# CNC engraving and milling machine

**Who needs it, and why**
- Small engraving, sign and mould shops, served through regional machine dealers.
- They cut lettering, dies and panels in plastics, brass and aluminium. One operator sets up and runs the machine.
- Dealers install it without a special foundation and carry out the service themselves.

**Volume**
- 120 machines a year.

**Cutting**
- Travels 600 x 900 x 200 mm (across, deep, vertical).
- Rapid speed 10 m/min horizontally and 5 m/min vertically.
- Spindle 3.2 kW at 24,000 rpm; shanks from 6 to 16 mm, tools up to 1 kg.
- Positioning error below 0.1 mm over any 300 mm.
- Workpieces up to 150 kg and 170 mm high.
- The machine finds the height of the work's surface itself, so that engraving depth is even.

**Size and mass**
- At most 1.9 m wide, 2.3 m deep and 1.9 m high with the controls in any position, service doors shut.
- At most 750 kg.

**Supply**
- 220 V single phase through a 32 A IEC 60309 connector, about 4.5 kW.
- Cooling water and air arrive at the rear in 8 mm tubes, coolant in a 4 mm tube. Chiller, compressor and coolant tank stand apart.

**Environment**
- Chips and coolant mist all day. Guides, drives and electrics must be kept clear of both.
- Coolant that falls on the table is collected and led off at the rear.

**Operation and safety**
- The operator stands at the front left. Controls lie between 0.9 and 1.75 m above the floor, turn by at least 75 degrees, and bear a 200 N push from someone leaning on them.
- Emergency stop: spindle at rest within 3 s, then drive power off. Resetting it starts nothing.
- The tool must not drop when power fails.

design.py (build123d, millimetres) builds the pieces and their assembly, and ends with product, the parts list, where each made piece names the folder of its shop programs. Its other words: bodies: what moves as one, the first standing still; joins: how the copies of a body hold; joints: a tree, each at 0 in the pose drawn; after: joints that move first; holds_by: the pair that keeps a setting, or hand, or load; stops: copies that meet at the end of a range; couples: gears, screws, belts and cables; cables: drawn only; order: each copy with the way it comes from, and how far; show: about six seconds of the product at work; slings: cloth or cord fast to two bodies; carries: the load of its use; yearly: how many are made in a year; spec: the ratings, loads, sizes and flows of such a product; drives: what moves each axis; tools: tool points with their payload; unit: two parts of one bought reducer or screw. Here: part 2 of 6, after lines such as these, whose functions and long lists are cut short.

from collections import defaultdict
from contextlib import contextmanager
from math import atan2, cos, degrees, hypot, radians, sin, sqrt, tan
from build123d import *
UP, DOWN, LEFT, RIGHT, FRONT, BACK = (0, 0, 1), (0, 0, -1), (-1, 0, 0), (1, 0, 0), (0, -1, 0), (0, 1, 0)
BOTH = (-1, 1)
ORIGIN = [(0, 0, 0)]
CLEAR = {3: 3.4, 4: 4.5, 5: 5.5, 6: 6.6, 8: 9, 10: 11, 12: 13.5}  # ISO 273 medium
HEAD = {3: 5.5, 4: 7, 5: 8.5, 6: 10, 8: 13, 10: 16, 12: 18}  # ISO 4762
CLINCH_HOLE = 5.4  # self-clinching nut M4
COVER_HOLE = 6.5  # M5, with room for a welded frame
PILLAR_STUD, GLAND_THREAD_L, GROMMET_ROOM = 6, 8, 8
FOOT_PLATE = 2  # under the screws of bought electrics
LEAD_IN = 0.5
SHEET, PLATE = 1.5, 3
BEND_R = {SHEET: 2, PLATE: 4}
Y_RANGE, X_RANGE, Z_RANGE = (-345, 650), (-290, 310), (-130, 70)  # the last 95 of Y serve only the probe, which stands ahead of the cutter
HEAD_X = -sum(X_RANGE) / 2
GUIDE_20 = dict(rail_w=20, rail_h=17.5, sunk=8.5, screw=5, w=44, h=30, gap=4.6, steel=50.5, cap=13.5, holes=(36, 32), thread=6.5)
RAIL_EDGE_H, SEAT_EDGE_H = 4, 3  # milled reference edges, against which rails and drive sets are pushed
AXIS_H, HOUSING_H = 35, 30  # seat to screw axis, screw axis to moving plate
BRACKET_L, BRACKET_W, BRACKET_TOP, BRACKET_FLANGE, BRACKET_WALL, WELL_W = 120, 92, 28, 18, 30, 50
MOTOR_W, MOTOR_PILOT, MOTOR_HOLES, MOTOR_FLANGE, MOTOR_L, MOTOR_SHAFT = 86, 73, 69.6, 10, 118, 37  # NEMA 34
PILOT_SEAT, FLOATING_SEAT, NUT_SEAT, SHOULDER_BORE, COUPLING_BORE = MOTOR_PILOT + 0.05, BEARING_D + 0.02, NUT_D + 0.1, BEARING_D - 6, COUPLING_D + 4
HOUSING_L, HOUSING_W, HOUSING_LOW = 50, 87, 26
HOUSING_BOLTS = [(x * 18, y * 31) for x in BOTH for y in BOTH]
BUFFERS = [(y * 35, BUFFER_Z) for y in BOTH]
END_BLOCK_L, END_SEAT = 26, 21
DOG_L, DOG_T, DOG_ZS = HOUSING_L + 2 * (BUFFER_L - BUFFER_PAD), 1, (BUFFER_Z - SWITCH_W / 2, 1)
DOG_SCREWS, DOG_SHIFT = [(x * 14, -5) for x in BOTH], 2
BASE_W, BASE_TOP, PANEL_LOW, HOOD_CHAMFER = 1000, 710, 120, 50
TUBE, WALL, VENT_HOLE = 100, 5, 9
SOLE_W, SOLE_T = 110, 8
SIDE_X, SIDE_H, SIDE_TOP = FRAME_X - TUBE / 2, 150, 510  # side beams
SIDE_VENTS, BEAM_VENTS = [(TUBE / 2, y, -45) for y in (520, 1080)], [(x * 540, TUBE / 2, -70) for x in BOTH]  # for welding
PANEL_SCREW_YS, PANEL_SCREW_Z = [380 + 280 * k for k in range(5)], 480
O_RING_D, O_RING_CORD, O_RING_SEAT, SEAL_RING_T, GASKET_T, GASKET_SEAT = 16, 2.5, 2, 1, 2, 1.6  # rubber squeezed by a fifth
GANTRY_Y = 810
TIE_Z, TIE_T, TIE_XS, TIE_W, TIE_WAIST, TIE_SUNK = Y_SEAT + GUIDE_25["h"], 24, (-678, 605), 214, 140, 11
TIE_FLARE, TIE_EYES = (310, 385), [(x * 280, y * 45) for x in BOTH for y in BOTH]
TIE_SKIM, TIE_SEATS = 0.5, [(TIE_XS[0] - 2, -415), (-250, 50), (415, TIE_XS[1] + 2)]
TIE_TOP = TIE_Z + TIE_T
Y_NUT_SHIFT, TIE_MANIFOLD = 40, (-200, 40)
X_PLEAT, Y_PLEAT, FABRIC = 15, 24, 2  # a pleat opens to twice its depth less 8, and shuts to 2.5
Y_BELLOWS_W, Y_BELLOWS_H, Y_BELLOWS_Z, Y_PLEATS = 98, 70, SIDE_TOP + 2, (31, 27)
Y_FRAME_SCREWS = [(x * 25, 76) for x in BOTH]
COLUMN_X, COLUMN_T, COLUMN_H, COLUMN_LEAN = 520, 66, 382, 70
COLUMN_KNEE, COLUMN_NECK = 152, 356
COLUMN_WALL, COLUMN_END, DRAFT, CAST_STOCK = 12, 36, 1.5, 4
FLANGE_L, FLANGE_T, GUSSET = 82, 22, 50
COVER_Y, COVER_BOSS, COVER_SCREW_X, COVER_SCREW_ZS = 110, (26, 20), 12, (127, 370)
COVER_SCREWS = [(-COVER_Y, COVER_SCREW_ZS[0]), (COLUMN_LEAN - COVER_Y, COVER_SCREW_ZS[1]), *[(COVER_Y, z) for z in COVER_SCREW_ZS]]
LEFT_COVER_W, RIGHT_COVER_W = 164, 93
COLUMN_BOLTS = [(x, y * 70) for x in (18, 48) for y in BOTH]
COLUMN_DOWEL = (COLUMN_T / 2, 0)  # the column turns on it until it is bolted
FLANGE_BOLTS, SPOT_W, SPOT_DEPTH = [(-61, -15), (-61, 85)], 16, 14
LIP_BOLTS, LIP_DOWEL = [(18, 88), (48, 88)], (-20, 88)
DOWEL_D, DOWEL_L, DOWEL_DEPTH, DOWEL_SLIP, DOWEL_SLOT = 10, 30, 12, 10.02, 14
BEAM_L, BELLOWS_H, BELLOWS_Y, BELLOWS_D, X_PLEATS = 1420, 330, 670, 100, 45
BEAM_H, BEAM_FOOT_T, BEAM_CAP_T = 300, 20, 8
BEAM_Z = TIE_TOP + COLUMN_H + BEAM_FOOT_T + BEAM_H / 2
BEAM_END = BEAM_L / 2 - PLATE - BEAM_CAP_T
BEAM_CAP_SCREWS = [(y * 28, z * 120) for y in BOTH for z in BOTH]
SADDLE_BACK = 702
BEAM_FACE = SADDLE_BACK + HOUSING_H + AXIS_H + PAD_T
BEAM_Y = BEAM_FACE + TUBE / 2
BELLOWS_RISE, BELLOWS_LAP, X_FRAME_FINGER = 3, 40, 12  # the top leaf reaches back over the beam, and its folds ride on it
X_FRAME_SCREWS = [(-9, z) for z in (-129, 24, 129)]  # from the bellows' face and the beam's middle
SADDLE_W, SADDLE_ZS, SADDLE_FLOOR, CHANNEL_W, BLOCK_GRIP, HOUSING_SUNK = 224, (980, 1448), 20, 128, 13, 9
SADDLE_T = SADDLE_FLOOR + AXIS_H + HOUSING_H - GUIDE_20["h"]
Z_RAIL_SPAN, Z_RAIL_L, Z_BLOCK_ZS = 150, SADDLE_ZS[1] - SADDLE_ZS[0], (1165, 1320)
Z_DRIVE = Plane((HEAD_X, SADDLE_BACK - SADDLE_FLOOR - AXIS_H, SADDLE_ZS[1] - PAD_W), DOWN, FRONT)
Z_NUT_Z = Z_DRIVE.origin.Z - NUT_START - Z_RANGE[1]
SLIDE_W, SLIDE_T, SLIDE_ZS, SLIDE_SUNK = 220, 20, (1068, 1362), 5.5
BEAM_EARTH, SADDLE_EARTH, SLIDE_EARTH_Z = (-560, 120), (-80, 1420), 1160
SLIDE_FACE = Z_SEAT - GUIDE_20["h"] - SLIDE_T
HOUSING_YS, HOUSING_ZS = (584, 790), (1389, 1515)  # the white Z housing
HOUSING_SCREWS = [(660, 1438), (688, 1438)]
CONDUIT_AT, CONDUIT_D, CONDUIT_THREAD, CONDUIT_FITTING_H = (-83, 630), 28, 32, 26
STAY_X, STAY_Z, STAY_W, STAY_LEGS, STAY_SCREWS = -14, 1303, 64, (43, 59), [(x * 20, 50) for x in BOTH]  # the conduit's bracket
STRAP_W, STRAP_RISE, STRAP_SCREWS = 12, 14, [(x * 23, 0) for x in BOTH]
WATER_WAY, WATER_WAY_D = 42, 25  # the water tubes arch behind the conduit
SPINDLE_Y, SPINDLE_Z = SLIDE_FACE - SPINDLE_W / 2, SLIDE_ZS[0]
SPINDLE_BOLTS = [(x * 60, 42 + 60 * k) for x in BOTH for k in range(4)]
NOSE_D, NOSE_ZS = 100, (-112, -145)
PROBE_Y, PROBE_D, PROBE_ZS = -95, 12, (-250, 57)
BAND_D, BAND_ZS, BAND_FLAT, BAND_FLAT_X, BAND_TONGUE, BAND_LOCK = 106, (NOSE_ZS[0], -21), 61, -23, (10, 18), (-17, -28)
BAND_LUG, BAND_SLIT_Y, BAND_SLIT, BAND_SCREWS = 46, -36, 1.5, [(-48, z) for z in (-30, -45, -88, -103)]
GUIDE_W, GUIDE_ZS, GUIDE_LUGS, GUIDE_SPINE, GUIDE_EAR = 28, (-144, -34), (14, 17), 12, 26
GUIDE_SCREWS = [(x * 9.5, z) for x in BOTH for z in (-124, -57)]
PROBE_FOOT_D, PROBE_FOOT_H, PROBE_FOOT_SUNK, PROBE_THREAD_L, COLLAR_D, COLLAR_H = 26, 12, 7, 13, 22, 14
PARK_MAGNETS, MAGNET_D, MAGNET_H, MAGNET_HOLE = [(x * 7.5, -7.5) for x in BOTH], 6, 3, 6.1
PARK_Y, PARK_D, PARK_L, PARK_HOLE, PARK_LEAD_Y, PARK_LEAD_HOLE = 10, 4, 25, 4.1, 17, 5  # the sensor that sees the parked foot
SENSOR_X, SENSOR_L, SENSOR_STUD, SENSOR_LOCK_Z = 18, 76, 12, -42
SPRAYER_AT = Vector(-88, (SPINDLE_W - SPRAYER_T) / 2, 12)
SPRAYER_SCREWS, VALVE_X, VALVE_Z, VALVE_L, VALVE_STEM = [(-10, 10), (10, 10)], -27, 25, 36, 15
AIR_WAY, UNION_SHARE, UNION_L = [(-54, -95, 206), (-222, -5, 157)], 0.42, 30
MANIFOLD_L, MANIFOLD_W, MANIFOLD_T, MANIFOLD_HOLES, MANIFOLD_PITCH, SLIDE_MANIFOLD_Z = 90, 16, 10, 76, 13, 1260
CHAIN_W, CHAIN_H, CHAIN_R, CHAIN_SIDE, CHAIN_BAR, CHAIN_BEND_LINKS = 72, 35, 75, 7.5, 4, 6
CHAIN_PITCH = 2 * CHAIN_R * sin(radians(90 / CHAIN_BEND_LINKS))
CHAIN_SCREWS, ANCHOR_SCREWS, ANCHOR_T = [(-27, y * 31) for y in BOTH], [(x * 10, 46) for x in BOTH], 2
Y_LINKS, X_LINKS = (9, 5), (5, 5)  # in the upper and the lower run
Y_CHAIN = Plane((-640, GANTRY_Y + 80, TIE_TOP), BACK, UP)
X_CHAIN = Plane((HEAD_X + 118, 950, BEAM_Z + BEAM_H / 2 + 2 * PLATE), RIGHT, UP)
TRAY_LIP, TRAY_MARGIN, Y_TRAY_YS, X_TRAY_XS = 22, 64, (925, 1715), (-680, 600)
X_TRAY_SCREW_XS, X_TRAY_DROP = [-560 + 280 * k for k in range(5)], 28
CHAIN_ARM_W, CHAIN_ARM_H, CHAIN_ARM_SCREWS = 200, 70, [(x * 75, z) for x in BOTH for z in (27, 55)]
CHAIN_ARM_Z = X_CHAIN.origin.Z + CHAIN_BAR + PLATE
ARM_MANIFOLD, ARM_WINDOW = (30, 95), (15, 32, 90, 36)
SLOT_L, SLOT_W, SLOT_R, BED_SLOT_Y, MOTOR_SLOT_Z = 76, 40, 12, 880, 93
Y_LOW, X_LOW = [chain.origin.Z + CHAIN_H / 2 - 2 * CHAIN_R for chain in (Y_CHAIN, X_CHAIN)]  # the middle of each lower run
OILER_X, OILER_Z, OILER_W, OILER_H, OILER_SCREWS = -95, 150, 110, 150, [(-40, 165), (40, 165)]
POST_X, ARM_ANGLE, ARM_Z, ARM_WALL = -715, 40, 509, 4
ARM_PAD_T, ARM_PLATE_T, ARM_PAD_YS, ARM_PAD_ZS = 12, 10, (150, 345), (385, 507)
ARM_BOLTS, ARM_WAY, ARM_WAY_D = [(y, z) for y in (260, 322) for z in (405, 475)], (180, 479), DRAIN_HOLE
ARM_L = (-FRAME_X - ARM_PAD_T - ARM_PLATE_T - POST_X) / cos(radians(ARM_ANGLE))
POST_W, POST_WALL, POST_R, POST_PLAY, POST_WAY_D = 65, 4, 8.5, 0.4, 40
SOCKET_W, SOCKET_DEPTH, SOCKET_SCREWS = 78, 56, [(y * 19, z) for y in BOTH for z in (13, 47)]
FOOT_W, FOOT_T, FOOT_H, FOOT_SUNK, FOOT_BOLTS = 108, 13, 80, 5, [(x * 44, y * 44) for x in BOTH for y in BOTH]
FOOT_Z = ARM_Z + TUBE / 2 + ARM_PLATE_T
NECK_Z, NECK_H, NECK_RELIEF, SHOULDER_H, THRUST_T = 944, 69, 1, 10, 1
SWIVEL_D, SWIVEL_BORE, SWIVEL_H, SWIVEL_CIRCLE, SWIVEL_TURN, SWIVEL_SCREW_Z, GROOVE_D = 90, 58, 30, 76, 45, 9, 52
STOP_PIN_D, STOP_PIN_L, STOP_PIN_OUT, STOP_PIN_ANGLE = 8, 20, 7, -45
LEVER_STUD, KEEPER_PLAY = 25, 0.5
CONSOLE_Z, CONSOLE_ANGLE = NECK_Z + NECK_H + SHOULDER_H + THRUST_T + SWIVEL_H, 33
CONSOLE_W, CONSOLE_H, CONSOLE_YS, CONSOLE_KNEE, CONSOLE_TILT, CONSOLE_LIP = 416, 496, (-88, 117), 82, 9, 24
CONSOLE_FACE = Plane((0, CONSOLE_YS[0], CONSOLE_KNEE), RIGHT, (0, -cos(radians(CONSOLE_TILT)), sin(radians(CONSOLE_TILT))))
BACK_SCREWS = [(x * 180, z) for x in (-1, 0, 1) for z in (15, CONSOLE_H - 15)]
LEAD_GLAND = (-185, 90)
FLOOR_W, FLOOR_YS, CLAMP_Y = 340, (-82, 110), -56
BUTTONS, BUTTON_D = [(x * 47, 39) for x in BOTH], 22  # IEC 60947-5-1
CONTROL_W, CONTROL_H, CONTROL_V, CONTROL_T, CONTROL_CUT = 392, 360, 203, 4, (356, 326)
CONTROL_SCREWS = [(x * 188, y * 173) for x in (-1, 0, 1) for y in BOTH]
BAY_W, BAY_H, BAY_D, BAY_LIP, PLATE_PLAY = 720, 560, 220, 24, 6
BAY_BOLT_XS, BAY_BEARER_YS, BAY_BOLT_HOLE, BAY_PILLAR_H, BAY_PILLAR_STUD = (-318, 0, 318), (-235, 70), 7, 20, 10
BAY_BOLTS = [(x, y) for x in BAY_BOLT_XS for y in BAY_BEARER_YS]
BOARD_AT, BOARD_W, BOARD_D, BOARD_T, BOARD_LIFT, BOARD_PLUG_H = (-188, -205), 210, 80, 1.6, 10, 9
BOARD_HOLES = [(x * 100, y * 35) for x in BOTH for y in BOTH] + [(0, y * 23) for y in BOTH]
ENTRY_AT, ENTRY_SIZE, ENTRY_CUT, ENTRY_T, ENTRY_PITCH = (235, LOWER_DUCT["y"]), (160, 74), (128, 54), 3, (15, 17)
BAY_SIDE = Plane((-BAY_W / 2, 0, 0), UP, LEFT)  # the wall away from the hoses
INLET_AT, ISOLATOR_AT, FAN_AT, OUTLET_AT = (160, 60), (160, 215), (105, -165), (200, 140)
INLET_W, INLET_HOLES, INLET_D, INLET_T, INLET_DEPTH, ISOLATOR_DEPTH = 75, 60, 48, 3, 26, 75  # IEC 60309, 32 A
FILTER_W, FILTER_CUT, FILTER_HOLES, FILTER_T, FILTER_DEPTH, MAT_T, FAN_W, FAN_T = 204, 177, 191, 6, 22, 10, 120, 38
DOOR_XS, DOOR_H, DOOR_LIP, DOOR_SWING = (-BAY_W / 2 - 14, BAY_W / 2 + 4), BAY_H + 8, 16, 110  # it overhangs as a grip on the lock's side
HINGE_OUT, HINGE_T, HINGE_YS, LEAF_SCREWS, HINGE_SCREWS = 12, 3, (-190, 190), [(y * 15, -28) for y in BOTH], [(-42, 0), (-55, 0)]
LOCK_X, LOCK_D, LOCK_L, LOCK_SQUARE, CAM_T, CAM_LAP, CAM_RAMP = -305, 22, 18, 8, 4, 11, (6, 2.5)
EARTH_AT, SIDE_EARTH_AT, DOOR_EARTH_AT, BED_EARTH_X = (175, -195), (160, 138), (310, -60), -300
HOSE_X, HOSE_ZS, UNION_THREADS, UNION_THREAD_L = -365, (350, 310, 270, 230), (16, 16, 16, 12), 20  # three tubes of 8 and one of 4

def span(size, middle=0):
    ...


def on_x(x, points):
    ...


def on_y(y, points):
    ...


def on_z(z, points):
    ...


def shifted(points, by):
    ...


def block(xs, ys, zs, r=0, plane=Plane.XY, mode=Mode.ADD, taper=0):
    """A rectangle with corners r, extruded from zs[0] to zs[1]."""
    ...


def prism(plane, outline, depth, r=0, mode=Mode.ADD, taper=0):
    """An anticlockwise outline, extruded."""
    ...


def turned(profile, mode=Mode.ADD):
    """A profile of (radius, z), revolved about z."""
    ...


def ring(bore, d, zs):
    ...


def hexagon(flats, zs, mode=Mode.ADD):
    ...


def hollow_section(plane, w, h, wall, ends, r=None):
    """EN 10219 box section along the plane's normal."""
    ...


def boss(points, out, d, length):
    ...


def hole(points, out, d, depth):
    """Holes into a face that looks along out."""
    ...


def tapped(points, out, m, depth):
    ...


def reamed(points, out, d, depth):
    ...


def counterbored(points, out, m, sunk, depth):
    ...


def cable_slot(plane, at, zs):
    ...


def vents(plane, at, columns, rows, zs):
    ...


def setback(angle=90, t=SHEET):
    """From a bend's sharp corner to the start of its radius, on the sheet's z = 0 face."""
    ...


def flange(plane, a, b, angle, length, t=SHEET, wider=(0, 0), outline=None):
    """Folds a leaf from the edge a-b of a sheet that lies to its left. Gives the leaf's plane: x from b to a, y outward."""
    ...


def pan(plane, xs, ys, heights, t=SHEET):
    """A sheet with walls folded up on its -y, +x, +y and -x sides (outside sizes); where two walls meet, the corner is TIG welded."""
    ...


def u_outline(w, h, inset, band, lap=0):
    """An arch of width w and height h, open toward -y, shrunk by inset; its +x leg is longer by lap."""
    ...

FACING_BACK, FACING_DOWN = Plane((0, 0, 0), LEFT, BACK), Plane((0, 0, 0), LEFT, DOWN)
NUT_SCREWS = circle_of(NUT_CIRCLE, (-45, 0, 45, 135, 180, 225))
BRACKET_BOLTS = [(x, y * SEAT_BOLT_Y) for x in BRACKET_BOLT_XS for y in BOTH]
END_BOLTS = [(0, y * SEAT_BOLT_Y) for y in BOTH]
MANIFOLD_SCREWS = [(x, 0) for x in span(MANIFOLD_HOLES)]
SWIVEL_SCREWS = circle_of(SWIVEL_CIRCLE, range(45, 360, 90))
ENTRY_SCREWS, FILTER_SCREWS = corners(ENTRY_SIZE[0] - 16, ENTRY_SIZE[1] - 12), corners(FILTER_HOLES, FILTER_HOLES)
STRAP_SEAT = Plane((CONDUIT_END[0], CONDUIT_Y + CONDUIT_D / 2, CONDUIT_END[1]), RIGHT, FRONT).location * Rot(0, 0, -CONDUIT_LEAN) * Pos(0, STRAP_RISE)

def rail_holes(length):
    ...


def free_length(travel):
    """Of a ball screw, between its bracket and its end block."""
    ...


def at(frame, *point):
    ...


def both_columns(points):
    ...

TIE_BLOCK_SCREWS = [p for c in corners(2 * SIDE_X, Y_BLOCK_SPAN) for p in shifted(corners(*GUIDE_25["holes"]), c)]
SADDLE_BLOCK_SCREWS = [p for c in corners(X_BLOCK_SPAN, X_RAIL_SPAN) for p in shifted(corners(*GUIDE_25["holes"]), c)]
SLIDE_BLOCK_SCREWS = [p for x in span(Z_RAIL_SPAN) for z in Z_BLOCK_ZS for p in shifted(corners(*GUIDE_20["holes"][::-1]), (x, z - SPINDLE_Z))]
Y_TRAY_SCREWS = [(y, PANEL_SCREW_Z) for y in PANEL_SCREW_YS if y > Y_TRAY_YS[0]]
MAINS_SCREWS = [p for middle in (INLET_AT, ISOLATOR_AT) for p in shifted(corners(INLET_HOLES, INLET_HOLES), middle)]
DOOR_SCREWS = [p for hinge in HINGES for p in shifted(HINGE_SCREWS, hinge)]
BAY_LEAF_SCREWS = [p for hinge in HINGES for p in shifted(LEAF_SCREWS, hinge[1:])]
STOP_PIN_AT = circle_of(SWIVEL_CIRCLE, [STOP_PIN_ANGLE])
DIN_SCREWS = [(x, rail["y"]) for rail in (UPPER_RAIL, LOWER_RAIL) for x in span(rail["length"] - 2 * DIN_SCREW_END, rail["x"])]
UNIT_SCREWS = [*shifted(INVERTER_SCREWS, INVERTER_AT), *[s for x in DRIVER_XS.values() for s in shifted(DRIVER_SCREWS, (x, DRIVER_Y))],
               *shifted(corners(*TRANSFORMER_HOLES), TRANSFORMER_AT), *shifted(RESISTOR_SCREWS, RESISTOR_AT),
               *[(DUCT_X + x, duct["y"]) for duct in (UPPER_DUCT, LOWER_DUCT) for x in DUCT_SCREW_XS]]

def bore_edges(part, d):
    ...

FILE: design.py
def make_nut_housing():
    with BuildPart() as p:
        block(span(HOUSING_L), span(HOUSING_W), (-HOUSING_LOW, HOUSING_H))
        hole([(-HOUSING_L / 2, 0, 0)], LEFT, NUT_SEAT, HOUSING_L)
        chamfer(bore_edges(p, NUT_SEAT), LEAD_IN)
        tapped(on_x(-HOUSING_L / 2, NUT_SCREWS + BUFFERS), LEFT, 6, 12)
        tapped(on_x(HOUSING_L / 2, BUFFERS), RIGHT, 6, 12)
        tapped(on_z(HOUSING_H, HOUSING_BOLTS), UP, 8, 16)
        tapped(on_y(HOUSING_W / 2, DOG_SCREWS), BACK, 4, 8)
    return p.part


def make_switch_dog():
    """One end trips the home switch, the other the limit switch; its slots set both equally far past the travel."""
    with BuildPart() as p:
        block(span(DOG_L), DOG_ZS, (0, DOG_T), 1)
        with BuildSketch(), Locations(*DOG_SCREWS):
            SlotCenterToCenter(2 * DOG_SHIFT, CLEAR[4])
        extrude(amount=DOG_T, mode=Mode.SUBTRACT)
    return p.part


# ---------------------------------------------------------------- Gantry
def tie_blank():
    (x0, x1), (near, far), w, waist = TIE_XS, TIE_FLARE, TIE_W / 2, TIE_WAIST / 2
    front = [(x0, -w), (-far, -w), (-near, -waist), (near, -waist), (far, -w), (x1, -w)]
    with BuildPart() as p:
        prism(Plane.XY.offset(-TIE_SKIM), front + [(x, -y) for x, y in reversed(front)], TIE_T + 2 * TIE_SKIM, 6)
    return p.part


def make_tie():
    """Rests on the four Y blocks, passes under the table and carries both columns."""
    with BuildPart() as p:
        add(tie_blank())
        for seat in TIE_SEATS:
            block(seat, span(TIE_W), (-TIE_SKIM, 0), mode=Mode.SUBTRACT)
            block(seat, span(TIE_W), (TIE_T, TIE_T + TIE_SKIM), mode=Mode.SUBTRACT)
        hole(on_z(-TIE_SKIM, TIE_EYES), DOWN, 10, TIE_T + 2 * TIE_SKIM)  # for lifting eyes
        counterbored(on_z(TIE_T, TIE_BLOCK_SCREWS), UP, 6, TIE_SUNK, TIE_T)
        counterbored([(y, x + Y_NUT_SHIFT, TIE_T) for x, y in HOUSING_BOLTS], UP, 8, TIE_SUNK, TIE_T)
        hole(on_z(0, both_columns(COLUMN_BOLTS)), DOWN, CLEAR[12], TIE_T)
        hole(on_z(0, both_columns([COLUMN_DOWEL])), DOWN, DOWEL_SLIP, TIE_T)
        tapped([(Y_CHAIN.origin.X + y, Y_CHAIN.origin.Y - GANTRY_Y + x, TIE_T) for x, y in CHAIN_SCREWS], UP, 5, 8)
        tapped(on_z(0, shifted(MANIFOLD_SCREWS, TIE_MANIFOLD)), DOWN, 4, 8)
        for out in BOTH:
            tapped([(side * SIDE_X + x, out * TIE_W / 2, Y_BELLOWS_Z + z - TIE_Z) for side in BOTH for x, z in Y_FRAME_SCREWS], (0, out, 0), 5, 8)
    return p.part


def column_casting():
    """The right column as it leaves the sand; the mould parts at its inner face."""
    rear, top = TIE_W / 2, COLUMN_H + CAST_STOCK
    neck, under, wall = COLUMN_LEAN - rear, COLUMN_H - FLANGE_T - CAST_STOCK, COLUMN_WALL
    lean = COLUMN_LEAN / (COLUMN_NECK - COLUMN_KNEE)
    with BuildPart() as p:
        prism(Plane.YZ, [(-rear, -CAST_STOCK), (rear, -CAST_STOCK), (rear, top), (neck, top), (neck, COLUMN_NECK), (-rear, COLUMN_KNEE)], COLUMN_T, taper=DRAFT)
        block((neck, rear), (under, top), (0, -FLANGE_L), plane=Plane.YZ, taper=DRAFT)
        with BuildSketch(Plane.YZ):  # gusset
            with Locations((COLUMN_LEAN / 2, under + CAST_STOCK)):
                Rectangle(wall + 4, GUSSET, align=(Align.CENTER, Align.MAX))
        with BuildSketch(Plane.YZ.offset(-GUSSET)):
            with Locations((COLUMN_LEAN / 2, under + CAST_STOCK)):
                Rectangle(wall, 1, align=(Align.CENTER, Align.MAX))
        loft(ruled=True)
        fillet([e for e in p.edges().filter_by(Axis.Z) if abs(e.center().Y - COLUMN_LEAN / 2) < wall and e.length > wall], 4)
        root = p.edges().filter_by_position(Axis.Z, under - 1, under + 3).filter_by_position(Axis.X, 10 - GUSSET, 1)
        fillet(root.filter_by_position(Axis.Y, neck + 5, rear - 5), 2.5)
        for y, z in COVER_SCREWS:
            block(span(12, y - 4 if y > 0 else y + 4), span(COVER_BOSS[1], z), (0, COVER_BOSS[0]), plane=Plane.YZ, taper=DRAFT)
        for low, high in ((COLUMN_END, COLUMN_KNEE - wall / 2), (COLUMN_KNEE + wall / 2, COLUMN_H - COLUMN_END)):
            front = [wall - rear + lean * max(z - COLUMN_KNEE, 0) for z in (low, high)]
            with BuildPart(mode=Mode.SUBTRACT) as pocket:
                prism(Plane.YZ.offset(COLUMN_T), [(front[0], low), (rear - wall, low), (rear - wall, high), (front[1], high)], wall - COLUMN_T, taper=2)
                fillet([e for e in pocket.edges() if e.center().X < COLUMN_T - 1], 8)
    return p.part


def make_right_column():
    with BuildPart() as p:
        add(column_casting())
        split(bisect_by=Plane.XY, keep=Keep.TOP)
        split(bisect_by=Plane.XY.offset(COLUMN_H), keep=Keep.BOTTOM)
        for y, z in COVER_SCREWS:
            out = 1 if y > 0 else -1
            block((-1, COVER_BOSS[0] + 1), (y, y + out * 3), span(COVER_BOSS[1] + 2, z), mode=Mode.SUBTRACT)
            tapped([(COVER_SCREW_X, y, z)], (0, out, 0), 5, 10)
        for (x, y), out in zip(FLANGE_BOLTS, BOTH):  # seats for the bolt heads under the flange
            with BuildSketch(Plane((x, y - out * SPOT_DEPTH, COLUMN_H - FLANGE_T - SPOT_W / 2), RIGHT, (0, out, 0))):
                SlotCenterToCenter(2 * SPOT_DEPTH, SPOT_W)
            extrude(amount=50, mode=Mode.SUBTRACT)
        hole(on_z(COLUMN_H, FLANGE_BOLTS), UP, CLEAR[12], FLANGE_T)
        tapped(on_z(COLUMN_H, LIP_BOLTS), UP, 12, 25)
        reamed(on_z(COLUMN_H, [LIP_DOWEL]), UP, DOWEL_D, DOWEL_DEPTH)
        tapped(on_z(0, COLUMN_BOLTS), DOWN, 12, 25)
        reamed(on_z(0, [COLUMN_DOWEL]), DOWN, DOWEL_D, DOWEL_DEPTH)
    return p.part


def make_left_column():
    return mirror(make_right_column(), Plane.YZ)


def column_cover(width, with_back):
    """For a right column, in its coordinates."""
    side = Plane((width, 0, 0), FRONT, LEFT)
    y, low, rise = COVER_Y + SHEET - setback(), -TIE_T, COLUMN_NECK - COLUMN_KNEE
    lean, slope, reach = degrees(atan2(COLUMN_LEAN, rise)), hypot(COLUMN_LEAN, rise), width - setback()
    knee, neck = Vector(y, COLUMN_KNEE), Vector(y - COLUMN_LEAN, COLUMN_NECK)
    short, rear = setback() * tan(radians(lean / 2)) + setback(-lean), -y if with_back else -COVER_Y
    with BuildPart() as p:
        prism(side, [(rear, low), (y, low), knee, knee + (neck - knee) * ((COLUMN_H - COLUMN_KNEE) / rise), (rear, COLUMN_H)], SHEET)
        if with_back:
            flange(side, (rear, COLUMN_H), (rear, low), 90, reach)
        flange(side, (y, low), knee, 90, reach)
        leaf = flange(side, knee, knee + (neck - knee) * (1 - 4 / slope), 90, reach, wider=(4 - short, 0))
        flange(leaf, (short - 4, reach), (short - 4, 0), -lean, COLUMN_H - COLUMN_NECK - short)
        for screw_y, z in COVER_SCREWS:
            hole([(COVER_SCREW_X, screw_y + 2 * SHEET, z)], BACK, COVER_HOLE, 4 * SHEET)
    return p.part


def make_right_column_cover():
    return column_cover(RIGHT_COVER_W, True)


def make_left_column_cover():
    """Wider than the right one: the Y chain ends in it, and the cables rise to the beam."""
    return mirror(column_cover(LEFT_COVER_W, False), Plane.YZ)


def make_left_column_back():
    """Welded to the left cover, which is too deep to fold in one; it carries the oiler."""
    with BuildPart() as p:
        block((0, LEFT_COVER_W), (CHAIN_H + 5, COLUMN_H), (COVER_Y, COVER_Y + SHEET), plane=FACING_BACK)
        hole([(-COVER_SCREW_X, COVER_Y, z) for z in COVER_SCREW_ZS], FRONT, COVER_HOLE, SHEET)
        hole(on_y(COVER_Y, shifted(OILER_SCREWS, (OILER_X, OILER_Z))), FRONT, CLINCH_HOLE, SHEET)
    return p.part


def make_beam():
    x = Y_CHAIN.origin.X
    tray_z = X_CHAIN.origin.Z - 2 * CHAIN_R - BEAM_Z
    with BuildPart() as p:
        hollow_section(Plane.YZ, TUBE, BEAM_H, WALL, span(2 * BEAM_END))
        cable_slot(Plane.XY, (x, 0), (-BEAM_H / 2, WALL - BEAM_H / 2))
        cable_slot(Plane.XZ, (x, MOTOR_SLOT_Z), (TUBE / 2 - WALL, TUBE / 2))
        cable_slot(Plane.XZ, (x, X_LOW - BEAM_Z), (-TUBE / 2, WALL - TUBE / 2))
        hole([(x, TUBE / 2, tray_z - X_TRAY_DROP) for x in X_TRAY_SCREW_XS], BACK, 5, WALL)
        hole(BEAM_VENTS, BACK, VENT_HOLE, TUBE)
        hole(on_y(-TUBE / 2, [BEAM_EARTH]), FRONT, 5, WALL)
    return p.part


def beam_foot():
    with BuildPart() as p:
        block((-FLANGE_L, COLUMN_T), (COLUMN_LEAN - TIE_W / 2, TIE_W / 2), (0, BEAM_FOOT_T), 4)
        hole(on_z(0, FLANGE_BOLTS), DOWN, 12, BEAM_FOOT_T)
        hole(on_z(0, LIP_BOLTS), DOWN, CLEAR[12], BEAM_FOOT_T)
    return p.part


def make_right_beam_foot():
    """Its dowel lies in a slot along the beam, so that the left one alone places the beam lengthwise."""
    with BuildPart() as p:
        add(beam_foot())
        with BuildSketch(), Locations(LIP_DOWEL):
            SlotOverall(DOWEL_SLOT, DOWEL_SLIP)
        extrude(amount=BEAM_FOOT_T, mode=Mode.SUBTRACT)
    return p.part


def make_left_beam_foot():
    with BuildPart() as p:
        add(beam_foot())
        hole(on_z(0, [LIP_DOWEL]), DOWN, DOWEL_SLIP, BEAM_FOOT_T)
    return mirror(p.part, Plane.YZ)


def make_beam_cap():
    with BuildPart() as p:
        block(span(TUBE - WALL), span(BEAM_H - WALL), span(BEAM_CAP_T), 1.5 * WALL)
        hole(on_z(BEAM_CAP_T / 2, BEAM_CAP_SCREWS), UP, 5, BEAM_CAP_T)
    return p.part


def make_beam_end_cover():
    """Closes the beam's end, and is the outer frame of an X bellows."""
    with BuildPart() as p:
        block((BELLOWS_Y - BEAM_Y - 1, TUBE / 2), span(BELLOWS_H + 2, BELLOWS_RISE), span(PLATE), 2)
        hole(on_z(PLATE / 2, BEAM_CAP_SCREWS), UP, COVER_HOLE, PLATE)
    return p.part


def make_x_bellows_frame():
    with BuildPart() as p:
        prism(Plane.XY.offset(-PLATE / 2), u_outline(BELLOWS_H, BELLOWS_D, 0, X_PLEAT + 3), PLATE)
        block(span(BELLOWS_H), (BELLOWS_D, BELLOWS_D + 18), span(PLATE))
        block((BELLOWS_H / 2 - X_FRAME_FINGER, BELLOWS_H / 2), (-BELLOWS_LAP, 0), span(PLATE))
        hole([(z - BELLOWS_RISE, BELLOWS_D - y, PLATE / 2) for y, z in X_FRAME_SCREWS], UP, CLEAR[5], PLATE)
    return p.part


def make_y_bellows_frame():
    with BuildPart() as p:
        prism(Plane.XY.offset(-PLATE / 2), u_outline(Y_BELLOWS_W, Y_BELLOWS_H, 0, Y_PLEAT + FABRIC), PLATE)
        block(span(Y_BELLOWS_W), (Y_BELLOWS_H, TIE_TOP - Y_BELLOWS_Z), span(PLATE))
        hole(on_z(PLATE / 2, Y_FRAME_SCREWS), UP, CLEAR[5], PLATE)
    return p.part


def make_y_chain_tray():
    """A shelf on the left panel; its origin is on that panel, level with the chain's underside."""
    top = TIE_TOP - 2 * CHAIN_R
    with BuildPart() as p:
        pan(Plane.XY.offset(-PLATE), (Y_CHAIN.origin.X - TRAY_MARGIN + BASE_W / 2, 0), (0, Y_TRAY_YS[1] - Y_TRAY_YS[0]), (0, PANEL_SCREW_Z - top + 15, 0, TRAY_LIP), PLATE)
        hole(on_x(0, shifted(Y_TRAY_SCREWS, (-Y_TRAY_YS[0], -top))), RIGHT, COVER_HOLE, PLATE)
        hole(shifted(anchor_screws(Y_CHAIN, Y_LINKS), (BASE_W / 2, -Y_TRAY_YS[0], -top)), UP, CLEAR[5], PLATE)
    return p.part


def make_x_chain_tray():
    """A shelf on the beam's back."""
    back, inner = BEAM_FACE + TUBE, setback(90, PLATE)
    with BuildPart() as p:
        pan(Plane.XY.offset(-PLATE), X_TRAY_XS, (inner, X_CHAIN.origin.Y + TRAY_MARGIN - back), (0, 0, TRAY_LIP, 0), PLATE)
        flange(Plane.XY.offset(-PLATE), (X_TRAY_XS[0], inner), (X_TRAY_XS[1], inner), -90, X_TRAY_DROP + 5, PLATE)
        hole([(x, 0, -X_TRAY_DROP) for x in X_TRAY_SCREW_XS], FRONT, COVER_HOLE, PLATE)
        hole([(x, y - back, 0) for x, y, _ in anchor_screws(X_CHAIN, X_LINKS)], UP, CLEAR[5], PLATE)
    return p.part


def chain_anchor(chain, links):
    """Under the last pin of a chain's lower run."""
    return chain.location * Pos((links[0] - links[1]) * CHAIN_PITCH, 0, -2 * CHAIN_R)


def anchor_screws(chain, links):
    return [tuple((chain_anchor(chain, links) * Pos(x, side * y)).position) for x, y in ANCHOR_SCREWS for side in BOTH]


# ---------------------------------------------------------------- Head
def make_saddle():
    """Its back lies on z = 0; y is the height over the beam's middle. The Z screw runs in the channel between the rail ribs."""
    ys, drive = [z - BEAM_Z for z in SADDLE_ZS], Z_DRIVE.origin.Z - BEAM_Z
    seat_bolts = BRACKET_BOLTS + shifted(END_BOLTS, (free_length(Z_RANGE) + END_BLOCK_L / 2, 0))
    side_screws = [(z - BEAM_Z, SADDLE_BACK - y) for y, z in HOUSING_SCREWS] + [(z, SADDLE_BACK - BELLOWS_Y - y) for y, z in X_FRAME_SCREWS]
    top = SADDLE_T + SEAT_EDGE_H
    with BuildPart() as p:
        block(span(SADDLE_W), ys, (0, top))
        block(span(Z_RAIL_SPAN + GUIDE_20["rail_w"]), ys, (SADDLE_T, top), mode=Mode.SUBTRACT)
        block(span(CHANNEL_W), ys, (SADDLE_FLOOR + SEAT_EDGE_H, SADDLE_T), mode=Mode.SUBTRACT)
        block((-BRACKET_W / 2, CHANNEL_W / 2), ys, (SADDLE_FLOOR, SADDLE_T), mode=Mode.SUBTRACT)
        counterbored(on_z(top, SADDLE_BLOCK_SCREWS), UP, 6, top - BLOCK_GRIP, top)
        counterbored(on_z(SADDLE_FLOOR, HOUSING_BOLTS), UP, 8, HOUSING_SUNK, SADDLE_FLOOR)
        hole([(y, drive - x, 0) for x, y in seat_bolts], DOWN, 8, SADDLE_FLOOR)
        tapped([(x, sum(ys) / 2 - u, SADDLE_T) for x in span(Z_RAIL_SPAN) for u in rail_holes(Z_RAIL_L)], UP, 5, 13)
        tapped(on_z(0, shifted(CHAIN_ARM_SCREWS, (0, CHAIN_ARM_Z - BEAM_Z)) + shifted([SADDLE_EARTH], (0, -BEAM_Z))), DOWN, 5, 10)
        for side in BOTH:
            tapped(on_x(side * SADDLE_W / 2, side_screws), (side, 0, 0), 5, 10)
    return p.part


def make_z_slide():
    """Its back lies on z = 0; y is the height over its lower edge."""
    with BuildPart() as p:
        block(span(SLIDE_W), (0, SLIDE_ZS[1] - SLIDE_ZS[0]), (0, SLIDE_T), 3)
        counterbored(on_z(SLIDE_T, SLIDE_BLOCK_SCREWS), UP, 5, SLIDE_SUNK, SLIDE_T)
        counterbored([(y, Z_NUT_Z - SPINDLE_Z + x, SLIDE_T) for x, y in HOUSING_BOLTS], UP, 8, HOUSING_SUNK, SLIDE_T)
        hole(on_z(SLIDE_T, SPINDLE_BOLTS), UP, 8, SLIDE_T)
        tapped(on_z(SLIDE_T, shifted(SPRAYER_SCREWS, (SPRAYER_AT.X, SPRAYER_AT.Z))), UP, 4, 9)
        tapped(on_z(SLIDE_T, shifted(STAY_SCREWS, (STAY_X, STAY_Z - SPINDLE_Z))), UP, 5, 11)
        tapped(on_x(-SLIDE_W / 2, shifted(MANIFOLD_SCREWS, (SLIDE_MANIFOLD_Z - SPINDLE_Z, SLIDE_T / 2))), LEFT, 4, 8)
        tapped([(-SLIDE_W / 2, SLIDE_EARTH_Z - SPINDLE_Z, SLIDE_T / 2)], LEFT, 5, 10)
    return p.part


def make_z_housing():
    """Its origin is on top, on the Z screw's axis."""
    axis = Z_DRIVE.origin.Y
    with BuildPart() as p:
        pan(FACING_DOWN, span(SADDLE_W + 2 * SHEET), [y - axis for y in HOUSING_YS], [HOUSING_ZS[1] - HOUSING_ZS[0]] * 4)
        block(span(MOTOR_W + 3), span(MOTOR_W + 3), (-SHEET, 0), 3, mode=Mode.SUBTRACT)
        block(span(30), (0, MOTOR_W + 10), (-SHEET, 0), 10, mode=Mode.SUBTRACT)  # for the brake and encoder leads
        hole([(CONDUIT_AT[0], CONDUIT_AT[1] - axis, 0)], UP, CONDUIT_THREAD + 0.5, SHEET)
        hole([(CONDUIT_AT[0], CONDUIT_AT[1] + WATER_WAY - axis, 0)], UP, WATER_WAY_D, SHEET)
        hole(on_x(SADDLE_W, shifted(HOUSING_SCREWS, (-axis, -HOUSING_ZS[1]))), RIGHT, COVER_HOLE, 2 * SADDLE_W)
    return p.part


def make_conduit_bracket():
    """Reaches from the slide's face over the spindle, and holds the conduit's moving end."""
    seats = [at(STRAP_SEAT, *screw) - (STAY_X, SLIDE_FACE, STAY_Z) for screw in STRAP_SCREWS]
    with BuildPart() as p:
        pan(Plane.XY, span(STAY_W), (seats[0].Y, 0), (STAY_LEGS[0], 0, STAY_LEGS[1], 0), PLATE)
        hole(on_y(0, STAY_SCREWS), BACK, CLEAR[5], PLATE)
        hole(seats, FRONT, CLINCH_HOLE, PLATE)
    return p.part


def make_chain_arm():
    """Reaches from the saddle's back over the beam to the X chain."""
    chain = X_CHAIN.origin.X - HEAD_X, X_CHAIN.origin.Y - SADDLE_BACK
    x, y, w, d = ARM_WINDOW
    with BuildPart() as p:
        pan(Plane.XY.offset(-PLATE), span(CHAIN_ARM_W), (0, chain[1] + CHAIN_W / 2 + 6), (CHAIN_ARM_H, 0, 0, TRAY_LIP), PLATE)
        hole(on_y(0, CHAIN_ARM_SCREWS), FRONT, CLEAR[5], PLATE)
        hole(on_z(0, shifted(CHAIN_SCREWS, chain)), UP, CLEAR[5], PLATE)
        hole(on_z(0, shifted(MANIFOLD_SCREWS, ARM_MANIFOLD)), UP, CLINCH_HOLE, PLATE)
        block(span(w, x), span(d, y), (-PLATE, 0), 6, mode=Mode.SUBTRACT)  # oil lines
    return p.part


def band_section():
    """Round behind, with a flat for the guide in front and a lug for the pinch screws on the left."""
    r, foot = BAND_D / 2, (BAND_FLAT_X - BAND_FLAT + BAND_LUG, -BAND_LUG)
    with BuildSketch() as sketch:
        with BuildLine():
            rim = CenterArc((0, 0), r, -45, 225)
            Polyline(rim @ 1, (-r, -BAND_LUG), foot, (BAND_FLAT_X, -BAND_FLAT), (GUIDE_W / 2, -BAND_FLAT), rim @ 0)
        make_face()
        fillet(sketch.vertices().sort_by_distance(foot)[0], 12)
    return sketch.sketch


def make_probe_clamp():
    """A slit band on the spindle's nose; a tongue under it takes the guide's lower screws."""
    (low, top), (front, rear) = BAND_ZS, span(BAND_SLIT, BAND_SLIT_Y)
    with BuildPart() as p:
        extrude(Plane.XY.offset(low) * band_section(), top - low)
        block(span(GUIDE_W), (-BAND_FLAT, BAND_TONGUE[0] - BAND_FLAT), (low - BAND_TONGUE[1], low))
        hole([(0, 0, top)], UP, NOSE_D, top - low)
        chamfer(max(bore_edges(p, NOSE_D), key=lambda e: e.center().Z), LEAD_IN)
        hole(on_y(-BAND_FLAT, [*GUIDE_SCREWS, BAND_LOCK]), FRONT, 4, 20)
        hole(on_y(-BAND_LUG, BAND_SCREWS), FRONT, CLEAR[4], BAND_LUG + front)
        block((-BAND_D / 2, 0), (front, rear), BAND_ZS, mode=Mode.SUBTRACT)
        tapped(on_y(rear, BAND_SCREWS), FRONT, 4, 11)
    return p.part


def make_probe_guide():
    """Its origin is on the probe rod's axis, level with the underside of the spindle's body."""
    back, (low, top) = -BAND_FLAT - PROBE_Y, GUIDE_ZS
    with BuildPart() as p:
        block(span(GUIDE_W), (-GUIDE_W / 2, back), GUIDE_ZS)
        block((0, GUIDE_EAR), (-GUIDE_W / 2, back), (top - GUIDE_LUGS[1], top))
        block(span(GUIDE_W), (-GUIDE_W / 2, back - GUIDE_SPINE), (low + GUIDE_LUGS[0], top - GUIDE_LUGS[1]), mode=Mode.SUBTRACT)
        hole([(0, 0, top)], UP, PROBE_D, top - low)
        hole(on_z(low, PARK_MAGNETS), DOWN, MAGNET_HOLE, MAGNET_H + 0.1)  # they hold the probe up while the machine cuts
        hole([(SENSOR_X, 0, top)], UP, 8, GUIDE_LUGS[1])
        hole([(SENSOR_X, -GUIDE_W / 2, SENSOR_LOCK_Z)], FRONT, 4, GUIDE_W / 2)
        hole([(0, PARK_Y, low)], DOWN, PARK_HOLE, GUIDE_LUGS[0])
        hole([(0, PARK_LEAD_Y, top)], UP, PARK_LEAD_HOLE, GUIDE_LUGS[1])
        hole(on_y(back, GUIDE_SCREWS), BACK, CLEAR[4], GUIDE_SPINE)
    return p.part


def make_probe_rod():
    """Ground 0.1 under the guide's bore; the work lifts it by its foot, and its weight brings it back."""
    r, length = PROBE_D / 2 - 0.05, PROBE_ZS[1] - PROBE_ZS[0]
    with BuildPart() as p:
        turned([(0, 0), (r, 0), (r, length - 1), (r - 1, length), (0, length)])
        tapped(ORIGIN, DOWN, 6, PROBE_THREAD_L)
    return p.part


def make_probe_foot():
    with BuildPart() as p:
        turned([(0, 0), (PROBE_FOOT_D / 2 - 1.5, 0), (PROBE_FOOT_D / 2, 1.5), (PROBE_FOOT_D / 2, PROBE_FOOT_H), (0, PROBE_FOOT_H)])
        counterbored(ORIGIN, DOWN, 6, PROBE_FOOT_SUNK, PROBE_FOOT_H)
    return p.part

def make_probe_collar():
    with BuildPart() as p:
        ring(PROBE_D, COLLAR_D, (0, COLLAR_H))
        hole([(0, -COLLAR_D / 2, COLLAR_H / 2)], FRONT, 5, COLLAR_D / 2)
    return p.part


# ---------------------------------------------------------------- Console
def make_arm_pad():
    """Welded to the left side beam; its origin is on the cable way."""
    with BuildPart() as p:
        block([y - ARM_WAY[0] for y in ARM_PAD_YS], [z - ARM_WAY[1] for z in ARM_PAD_ZS], (0, ARM_PAD_T), 5)
        hole([(y - ARM_WAY[0], z - ARM_WAY[1], 0) for y, z in ARM_BOLTS], DOWN, 10, ARM_PAD_T)
        hole(ORIGIN, DOWN, ARM_WAY_D, ARM_PAD_T)
    return p.part


def make_arm_flange():
    front, rear = span(TUBE / cos(radians(ARM_ANGLE)) + 14, ARM_L * sin(radians(ARM_ANGLE)))
    (low, top), end, heel = span(TUBE + 14, ARM_Z), ARM_PAD_YS[1], ARM_PAD_ZS[0]
    outline = [(front, low), (rear - 40, low), (rear, heel), (end, heel), (end, ARM_PAD_ZS[1]), (rear, top), (front, top)]
    with BuildPart() as p:
        prism(Plane.XY, shifted(outline, (-ARM_WAY[0], -ARM_WAY[1])), ARM_PLATE_T, 5)
        hole([(y - ARM_WAY[0], z - ARM_WAY[1], 0) for y, z in ARM_BOLTS], DOWN, CLEAR[10], ARM_PLATE_T)
        hole(ORIGIN, DOWN, ARM_WAY_D, ARM_PLATE_T)
    return p.part


def make_console_arm():
    """Runs along x from under the post to its mitre on the flange."""
    with BuildPart() as p:
        hollow_section(Plane.YZ, TUBE, TUBE, ARM_WALL, (PLATE - TUBE / 2, ARM_L + TUBE))
        split(bisect_by=Plane((ARM_L, 0, 0), z_dir=(cos(radians(ARM_ANGLE)), -sin(radians(ARM_ANGLE)), 0)), keep=Keep.BOTTOM)
        hole([(0, 0, TUBE / 2)], UP, POST_WAY_D, ARM_WALL)
    return p.part


def make_arm_cap():
    with BuildPart() as p:
        block(span(TUBE - 2), span(TUBE - 2), (0, PLATE), 2 * ARM_WALL - 1)
    return p.part


def make_post_plate():
    with BuildPart() as p:
        block(span(SOLE_W), span(SOLE_W), (0, ARM_PLATE_T), 5)
        hole(on_z(0, FOOT_BOLTS), DOWN, 8, ARM_PLATE_T)
        hole(ORIGIN, DOWN, POST_WAY_D + GROMMET_ROOM, ARM_PLATE_T)
    return p.part


def post_socket(mouth, way):
    """The square pocket for the post, from the face at z = mouth, with four set screws in its left wall."""
    block(span(POST_W + POST_PLAY), span(POST_W + POST_PLAY), (mouth, mouth + way * SOCKET_DEPTH), POST_R, mode=Mode.SUBTRACT)
    hole([(-SOCKET_W / 2, y, mouth + way * z) for y, z in SOCKET_SCREWS], LEFT, 6, 10)


def make_post_foot():
    with BuildPart() as p:
        block(span(FOOT_W), span(FOOT_W), (0, FOOT_T), 8)
        block(span(SOCKET_W), span(SOCKET_W), (FOOT_T, FOOT_H), 9)
        post_socket(FOOT_H, -1)
        hole(ORIGIN, DOWN, POST_WAY_D, FOOT_H)
        counterbored(on_z(FOOT_T, FOOT_BOLTS), UP, 8, FOOT_SUNK, FOOT_T)
    return p.part


def post_length():
    return NECK_Z - FOOT_Z - FOOT_H + 2 * SOCKET_DEPTH


def make_post():
    with BuildPart() as p:
        hollow_section(Plane.XY, POST_W, POST_W, POST_WALL, (0, post_length()), POST_R)
    return p.part


def neck_profile():
    """Shoulder and journal of the post head, with the groove in which the swivel's set screw and clamp lever run."""
    seat, r = NECK_H + SHOULDER_H, SWIVEL_BORE / 2 - 0.04
    (low, high), top = span(7, seat + THRUST_T + SWIVEL_SCREW_Z), seat + SWIVEL_H
    return [(SWIVEL_D / 2, NECK_H), (SWIVEL_D / 2, seat), (r, seat), (r, low), (GROOVE_D / 2, low), (GROOVE_D / 2, high), (r, high), (r, top - 1), (r - 1, top)]


def make_post_head():
    top = neck_profile()[-1][1]
    with BuildPart() as p:
        block(span(SOCKET_W), span(SOCKET_W), (0, NECK_H), 9)
        turned([(SWIVEL_D / 2, NECK_H - NECK_RELIEF), (SOCKET_W, NECK_H - NECK_RELIEF), (SOCKET_W, NECK_H), (SWIVEL_D / 2, NECK_H)], Mode.SUBTRACT)
        turned([(0, NECK_H), *neck_profile(), (0, top)])
        post_socket(0, 1)
        hole(ORIGIN, DOWN, POST_WAY_D, top)
        reamed(on_z(NECK_H + SHOULDER_H, STOP_PIN_AT), UP, STOP_PIN_D, STOP_PIN_L - STOP_PIN_OUT)
    return p.part


def make_thrust_washer():
    with BuildPart() as p:
        ring(SWIVEL_BORE + 1, SWIVEL_CIRCLE - STOP_PIN_D - 1, (0, THRUST_T))
    return p.part


def make_swivel_ring():
    radius = SWIVEL_CIRCLE / 2
    turn = SWIVEL_TURN - degrees(0.5 / radius)
    track = CenterArc((0, 0), radius, ARM_ANGLE + STOP_PIN_ANGLE - CONSOLE_ANGLE - turn, 2 * turn)
    with BuildPart() as p:
        ring(SWIVEL_BORE, SWIVEL_D, (0, SWIVEL_H))
        chamfer(min(bore_edges(p, SWIVEL_BORE), key=lambda e: e.center().Z), LEAD_IN)
        with BuildSketch():  # the stop pin's track
            SlotArc(track.edge(), STOP_PIN_D + 1)
        extrude(amount=STOP_PIN_OUT, mode=Mode.SUBTRACT)
        tapped(on_z(SWIVEL_H, SWIVEL_SCREWS), UP, 5, 13)
        hole([(-SWIVEL_D / 2, 0, SWIVEL_SCREW_Z)], LEFT, 6, SWIVEL_D / 2)
        hole([(0, SWIVEL_D / 2, SWIVEL_SCREW_Z)], BACK, 6, SWIVEL_D / 2)  # for the clamp lever
    return p.part


def console_slope():
    """Length of the sloping face, and the y of its upper edge."""
    rise = CONSOLE_H - CONSOLE_KNEE
    return rise / cos(radians(CONSOLE_TILT)), CONSOLE_YS[0] + rise * tan(radians(CONSOLE_TILT))


def make_console_shell():
    """Floor, front and roof in one sheet, with lips for the back."""
    half, (front, rear), (slope, roof) = CONSOLE_W / 2 - SHEET, CONSOLE_YS, console_slope()
    legs = [(90, CONSOLE_KNEE), (CONSOLE_TILT, slope), (90 - CONSOLE_TILT, rear - roof), (90, CONSOLE_LIP), (0, 0)]
    with BuildPart() as p:
        pan(Plane.XY, (-half, half), (front + setback(), rear), (0, 0, CONSOLE_LIP, 0))
        leaf, edge = Plane.XY, ((-half, front + setback()), (half, front + setback()))
        for (angle, outside), (after, _) in zip(legs, legs[1:]):
            length = outside - setback(angle) - setback(after)
            leaf, edge = flange(leaf, *edge, angle, length), ((2 * half, length), (0, length))
        block(span(CONTROL_CUT[0]), span(CONTROL_CUT[1], CONTROL_V), (-SHEET, 0), 4, CONSOLE_FACE, Mode.SUBTRACT)
        hole([CONSOLE_FACE.from_local_coords((x, y + CONTROL_V)) for x, y in CONTROL_SCREWS], CONSOLE_FACE.z_dir, CLINCH_HOLE, SHEET)
        hole(on_y(front, BUTTONS), FRONT, BUTTON_D + 0.3, SHEET)
        hole(on_y(rear, BACK_SCREWS), BACK, CLINCH_HOLE, SHEET)
        hole(on_z(0, SWIVEL_SCREWS), DOWN, CLEAR[5], SHEET)
        hole(ORIGIN, DOWN, POST_WAY_D + 6, SHEET)
        hole([(0, CLAMP_Y, 0)], DOWN, CLEAR[5], SHEET)
        hole(on_z(0, [LEAD_GLAND]), DOWN, 12.5, SHEET)
    return p.part


def make_console_floor():
    """Spot welded into the shell, it spreads the swivel's load."""
    with BuildPart() as p:
        block(span(FLOOR_W), FLOOR_YS, (0, PLATE), 6)
        hole(on_z(0, SWIVEL_SCREWS), DOWN, CLEAR[5], PLATE)
        hole(ORIGIN, DOWN, POST_WAY_D + 6, PLATE)
        hole([(0, CLAMP_Y, 0)], DOWN, 3, PLATE)
    return p.part


def make_console_side():
    front, rear = CONSOLE_YS
    with BuildPart() as p:
        prism(Plane.XY, [(front, 0), (rear, 0), (rear, CONSOLE_H), (console_slope()[1], CONSOLE_H), (front, CONSOLE_KNEE)], SHEET, setback())
    return p.part


def make_console_back():
    with BuildPart() as p:
        block(span(CONSOLE_W), (3, CONSOLE_H - 3), (0, SHEET), 3)
        hole(on_z(0, BACK_SCREWS), DOWN, CLEAR[5], SHEET)
        vents(Plane.XY, (0, CONSOLE_H - 100), 2, 6, (0, SHEET))
    return p.part


# ---------------------------------------------------------------- Electrical bay
def make_bay_back():
    """Floor, back and roof; the frame is welded to it along every edge."""
    with BuildPart() as p:
        pan(Plane.XY, span(BAY_W - 2 * SHEET), span(BAY_H), (BAY_D - SHEET, 0, BAY_D - SHEET, 0))
        fillet(p.edges().filter_by(Axis.Y).group_by(Axis.Z)[-1], BEND_R[SHEET])
        block(span(ENTRY_CUT[0], ENTRY_AT[0]), span(ENTRY_CUT[1], ENTRY_AT[1]), (0, SHEET), 4, mode=Mode.SUBTRACT)
        hole(on_z(0, shifted(ENTRY_SCREWS, ENTRY_AT)), DOWN, CLINCH_HOLE, SHEET)
        hole(on_z(0, BAY_BOLTS), DOWN, BAY_BOLT_HOLE, SHEET)
    return p.part


def make_bay_frame():
    """Both side walls, and the rim on which the door seals."""
    side = lambda points: [BAY_SIDE.from_local_coords(point) for point in points]
    with BuildPart() as p:
        pan(FACING_DOWN.offset(-BAY_D), span(BAY_W), span(BAY_H), (0, BAY_D, 0, BAY_D))
        block(span(BAY_W - 2 * BAY_LIP), span(BAY_H - 2 * BAY_LIP), (BAY_D - SHEET, BAY_D), 4, mode=Mode.SUBTRACT)
        block(span(FILTER_CUT, FAN_AT[0]), span(FILTER_CUT, FAN_AT[1]), (-SHEET, 0), 2, BAY_SIDE, Mode.SUBTRACT)
        hole(side([INLET_AT, ISOLATOR_AT]), LEFT, INLET_D + 2, SHEET)
        hole(side(MAINS_SCREWS + shifted(FILTER_SCREWS, FAN_AT)), LEFT, CLINCH_HOLE, SHEET)
        hole(side([SIDE_EARTH_AT]), LEFT, CLEAR[5], SHEET)
        hole(on_x(BAY_W / 2, BAY_LEAF_SCREWS), RIGHT, CLINCH_HOLE, SHEET)
    return p.part


def make_service_door():
    """Its origin is on its outer face; its rim reaches over the bay and sheds coolant."""
    with BuildPart() as p:
        pan(FACING_DOWN, [-x for x in reversed(DOOR_XS)], span(DOOR_H), [DOOR_LIP] * 4)
        block(span(FILTER_CUT, OUTLET_AT[0]), span(FILTER_CUT, OUTLET_AT[1]), (-SHEET, 0), 2, mode=Mode.SUBTRACT)
        hole(on_z(0, DOOR_SCREWS + shifted(FILTER_SCREWS, OUTLET_AT)), UP, CLINCH_HOLE, SHEET)
        hole([(LOCK_X, 0, 0)], UP, LOCK_D + 0.5, SHEET)
        hole(on_z(0, [DOOR_EARTH_AT]), UP, CLEAR[5], SHEET)
    return p.part


def make_electrical_plate():
    """Stands upright on six pillars, and passes the door's opening with all its units."""
    margin = 2 * (BAY_LIP + PLATE_PLAY)
    with BuildPart() as p:
        block(span(BAY_W - margin), span(BAY_H - margin), (-PLATE, 0), 4)
        block(span(ENTRY_SIZE[0], ENTRY_AT[0]), span(ENTRY_SIZE[1], ENTRY_AT[1]), (-PLATE, 0), 6, mode=Mode.SUBTRACT)
        hole(on_z(0, BAY_BOLTS), UP, BAY_BOLT_HOLE, PLATE)
        hole(on_z(0, UNIT_SCREWS + DIN_SCREWS), UP, CLINCH_HOLE, PLATE)
        hole(on_z(0, shifted(BOARD_HOLES, BOARD_AT)), UP, 3, PLATE)
        hole(on_z(0, [EARTH_AT]), UP, CLEAR[5], PLATE)
    return p.part


def make_interface_board():
    """Isolates the six axis switches, the probe's two sensors and the stop signal, and switches the Z brake and the oiler."""
    with BuildPart() as p:
        block(span(BOARD_W), span(BOARD_D), (0, BOARD_T))
        hole(on_z(0, BOARD_HOLES), DOWN, 3.2, BOARD_T)
    return p.part


# ---------------------------------------------------------------- Bought: fasteners and fittings
def shank(m, length):
    tip = min(0.12 * m, 0.6)
    return [(0, -length), (m / 2 - tip, -length), (m / 2, tip - length), (m / 2, 0)]


def make_cap_screw(m, length):
    """ISO 4762."""
    r = HEAD[m] / 2
    with BuildPart() as p:
        turned([*shank(m, length), (r, 0), (r, 0.9 * m), (r - 0.1 * m, m), (0, m)])
        hexagon(0.8 * m, (0.45 * m, m), Mode.SUBTRACT)
    return p.part


def make_button_screw(m, length):
    """ISO 7380."""
    r = min(0.95 * m, 5.25)
    with BuildPart() as p:
        turned([*shank(m, length), (r, 0), (r, 0.08 * m), (0.9 * r, 0.22 * m), (0.38 * m, 0.55 * m), (0, 0.55 * m)])
        hexagon(0.6 * m, (0.22 * m, 0.55 * m), Mode.SUBTRACT)
    return p.part


def make_set_screw(m, length):
    """ISO 4026."""
    with BuildPart() as p:
        turned([*shank(m, length), (0, 0)])
        hexagon(m / 2, (-m / 2, 0), Mode.SUBTRACT)
    return p.part


def make_dowel(d, length):
    """ISO 2338."""
    with BuildPart() as p:
        boss(ORIGIN, UP, d, length)
        chamfer(p.edges().filter_by(GeomType.CIRCLE), d / 10)
    return p.part


def make_ring(bore, d, zs):
    with BuildPart() as p:
        ring(bore, d, zs)
    return p.part


def make_clinch_nut():
    with BuildPart() as p:
        ring(4, 7.9, (0, 2))
        ring(4, CLINCH_HOLE, (-0.9, 0))
    return p.part


def make_nut(thread, flats, height):
    with BuildPart() as p:
        hexagon(flats, (0, height))
        hole(ORIGIN, DOWN, thread, height)
    return p.part


def make_nylon_insert_nut():
    """ISO 7040 M5."""
    with BuildPart() as p:
        hexagon(8, (0, 4.7))
        turned([(0, 4.7), (3.75, 4.7), (3.2, 6.2), (0, 6.2)])
        hole(ORIGIN, DOWN, 5, 6.2)
    return p.part


def make_o_ring():
    with BuildPart() as p:
        Torus((O_RING_D - O_RING_CORD) / 2, O_RING_CORD / 2)
    return p.part


def make_pillar(m, flats, height, stud=PILLAR_STUD):
    """Hexagon spacer with a stud below and a thread on top."""
    with BuildPart() as p:
        hexagon(flats, (0, height))
        boss(ORIGIN, DOWN, m, stud)
        hole([(0, 0, height)], UP, m, 2 * m)
    return p.part


def make_gland(thread, flats, bore, height):
    with BuildPart() as p:
        hexagon(flats, (0, 3.5))
        turned([(0, -GLAND_THREAD_L), (thread / 2, -GLAND_THREAD_L), (thread / 2, 5.5), (flats / 2, 5.5), (flats / 2, height - 4), (thread / 2, height), (0, height)])
        hole([(0, 0, height)], UP, bore, height + GLAND_THREAD_L)
    return p.part


def make_bulkhead_union(thread, tube):
    with BuildPart() as p:
        hexagon(thread + 3, (0, 10))
        boss(ORIGIN, DOWN, thread, UNION_THREAD_L)
        boss([(0, 0, 13)], DOWN, tube + 5, UNION_THREAD_L + 16)  # release rings
        hole([(0, 0, 13)], UP, tube, UNION_THREAD_L + 16)
    return p.part


def make_tube_union():
    """Straight push-in union for tube 8."""
    half = [(6, 3), (7, 4), (7, 12), (5, 12), (5, 13.5), (7, 13.5), (7, UNION_L / 2), (4, UNION_L / 2)]
    with BuildPart() as p:
        turned([(r, -z) for r, z in reversed(half)] + half)
    return p.part


def make_conduit_clamp():
    """A saddle strap; its rib lies in one of the conduit's grooves."""
    with BuildPart() as p:
        block(span(2 * STRAP_SCREWS[1][0] + STRAP_W), span(STRAP_W), (0, FOOT_PLATE), 3)
        for grown, width, mode in ((FOOT_PLATE, STRAP_W, Mode.ADD), (0, STRAP_W, Mode.SUBTRACT), (0, 1.5, Mode.ADD), (-1, 1.5, Mode.SUBTRACT)):
            with BuildSketch(Plane.XZ):
                SlotCenterToCenter(CONDUIT_D, CONDUIT_D + 2 * grown, rotation=90)
                split(bisect_by=Plane.ZX)
            extrude(amount=width / 2, both=True, mode=mode)
        hole(on_z(0, STRAP_SCREWS), DOWN, CLEAR[4], FOOT_PLATE)
    return p.part


def make_clamp_lever():
    """Its handle pulls out of mesh, and is set to hang down."""
    with BuildPart() as p:
        turned([*shank(6, LEVER_STUD), (5, 0), (5, 4), (6.5, 4), (7, 24), (0, 24)])
        with Locations((0, 0, 19)), Locations(Rot(0, -15, 0)):
            Box(45, 9, 7, align=(Align.MIN, Align.CENTER, Align.CENTER))
    return p.part


def make_hinge_leaf():
    """The fixed half of a corner hinge, with the pin; the origin is on the pin's middle."""
    with BuildPart() as p:
        block((-HINGE_OUT, HINGE_T - HINGE_OUT), span(50), (-40, -2))
        for side in BOTH:
            block((-HINGE_OUT, 0), (side * 10, side * 25), (-5.5, -2))
            boss([(0, side * 10, 0)], (0, side, 0), 12, 15)
        boss([(0, -10, 0)], BACK, 6, 20)
        hole(on_x(-HINGE_OUT, LEAF_SCREWS), LEFT, CLEAR[4], HINGE_T)
    return p.part


def make_hinge_strap():
    width = 19.8
    with BuildPart() as p:
        boss([(0, -width / 2, 0)], BACK, 12, width)
        block((-5.5, 0), span(width), (0, DOOR_LIP))
        block((-62, 0), span(width), (DOOR_LIP, DOOR_LIP + HINGE_T))
        hole([(0, width / 2, 0)], BACK, 6.1, width)
        hole(on_z(DOOR_LIP, HINGE_SCREWS), DOWN, CLEAR[4], HINGE_T)
    return p.part
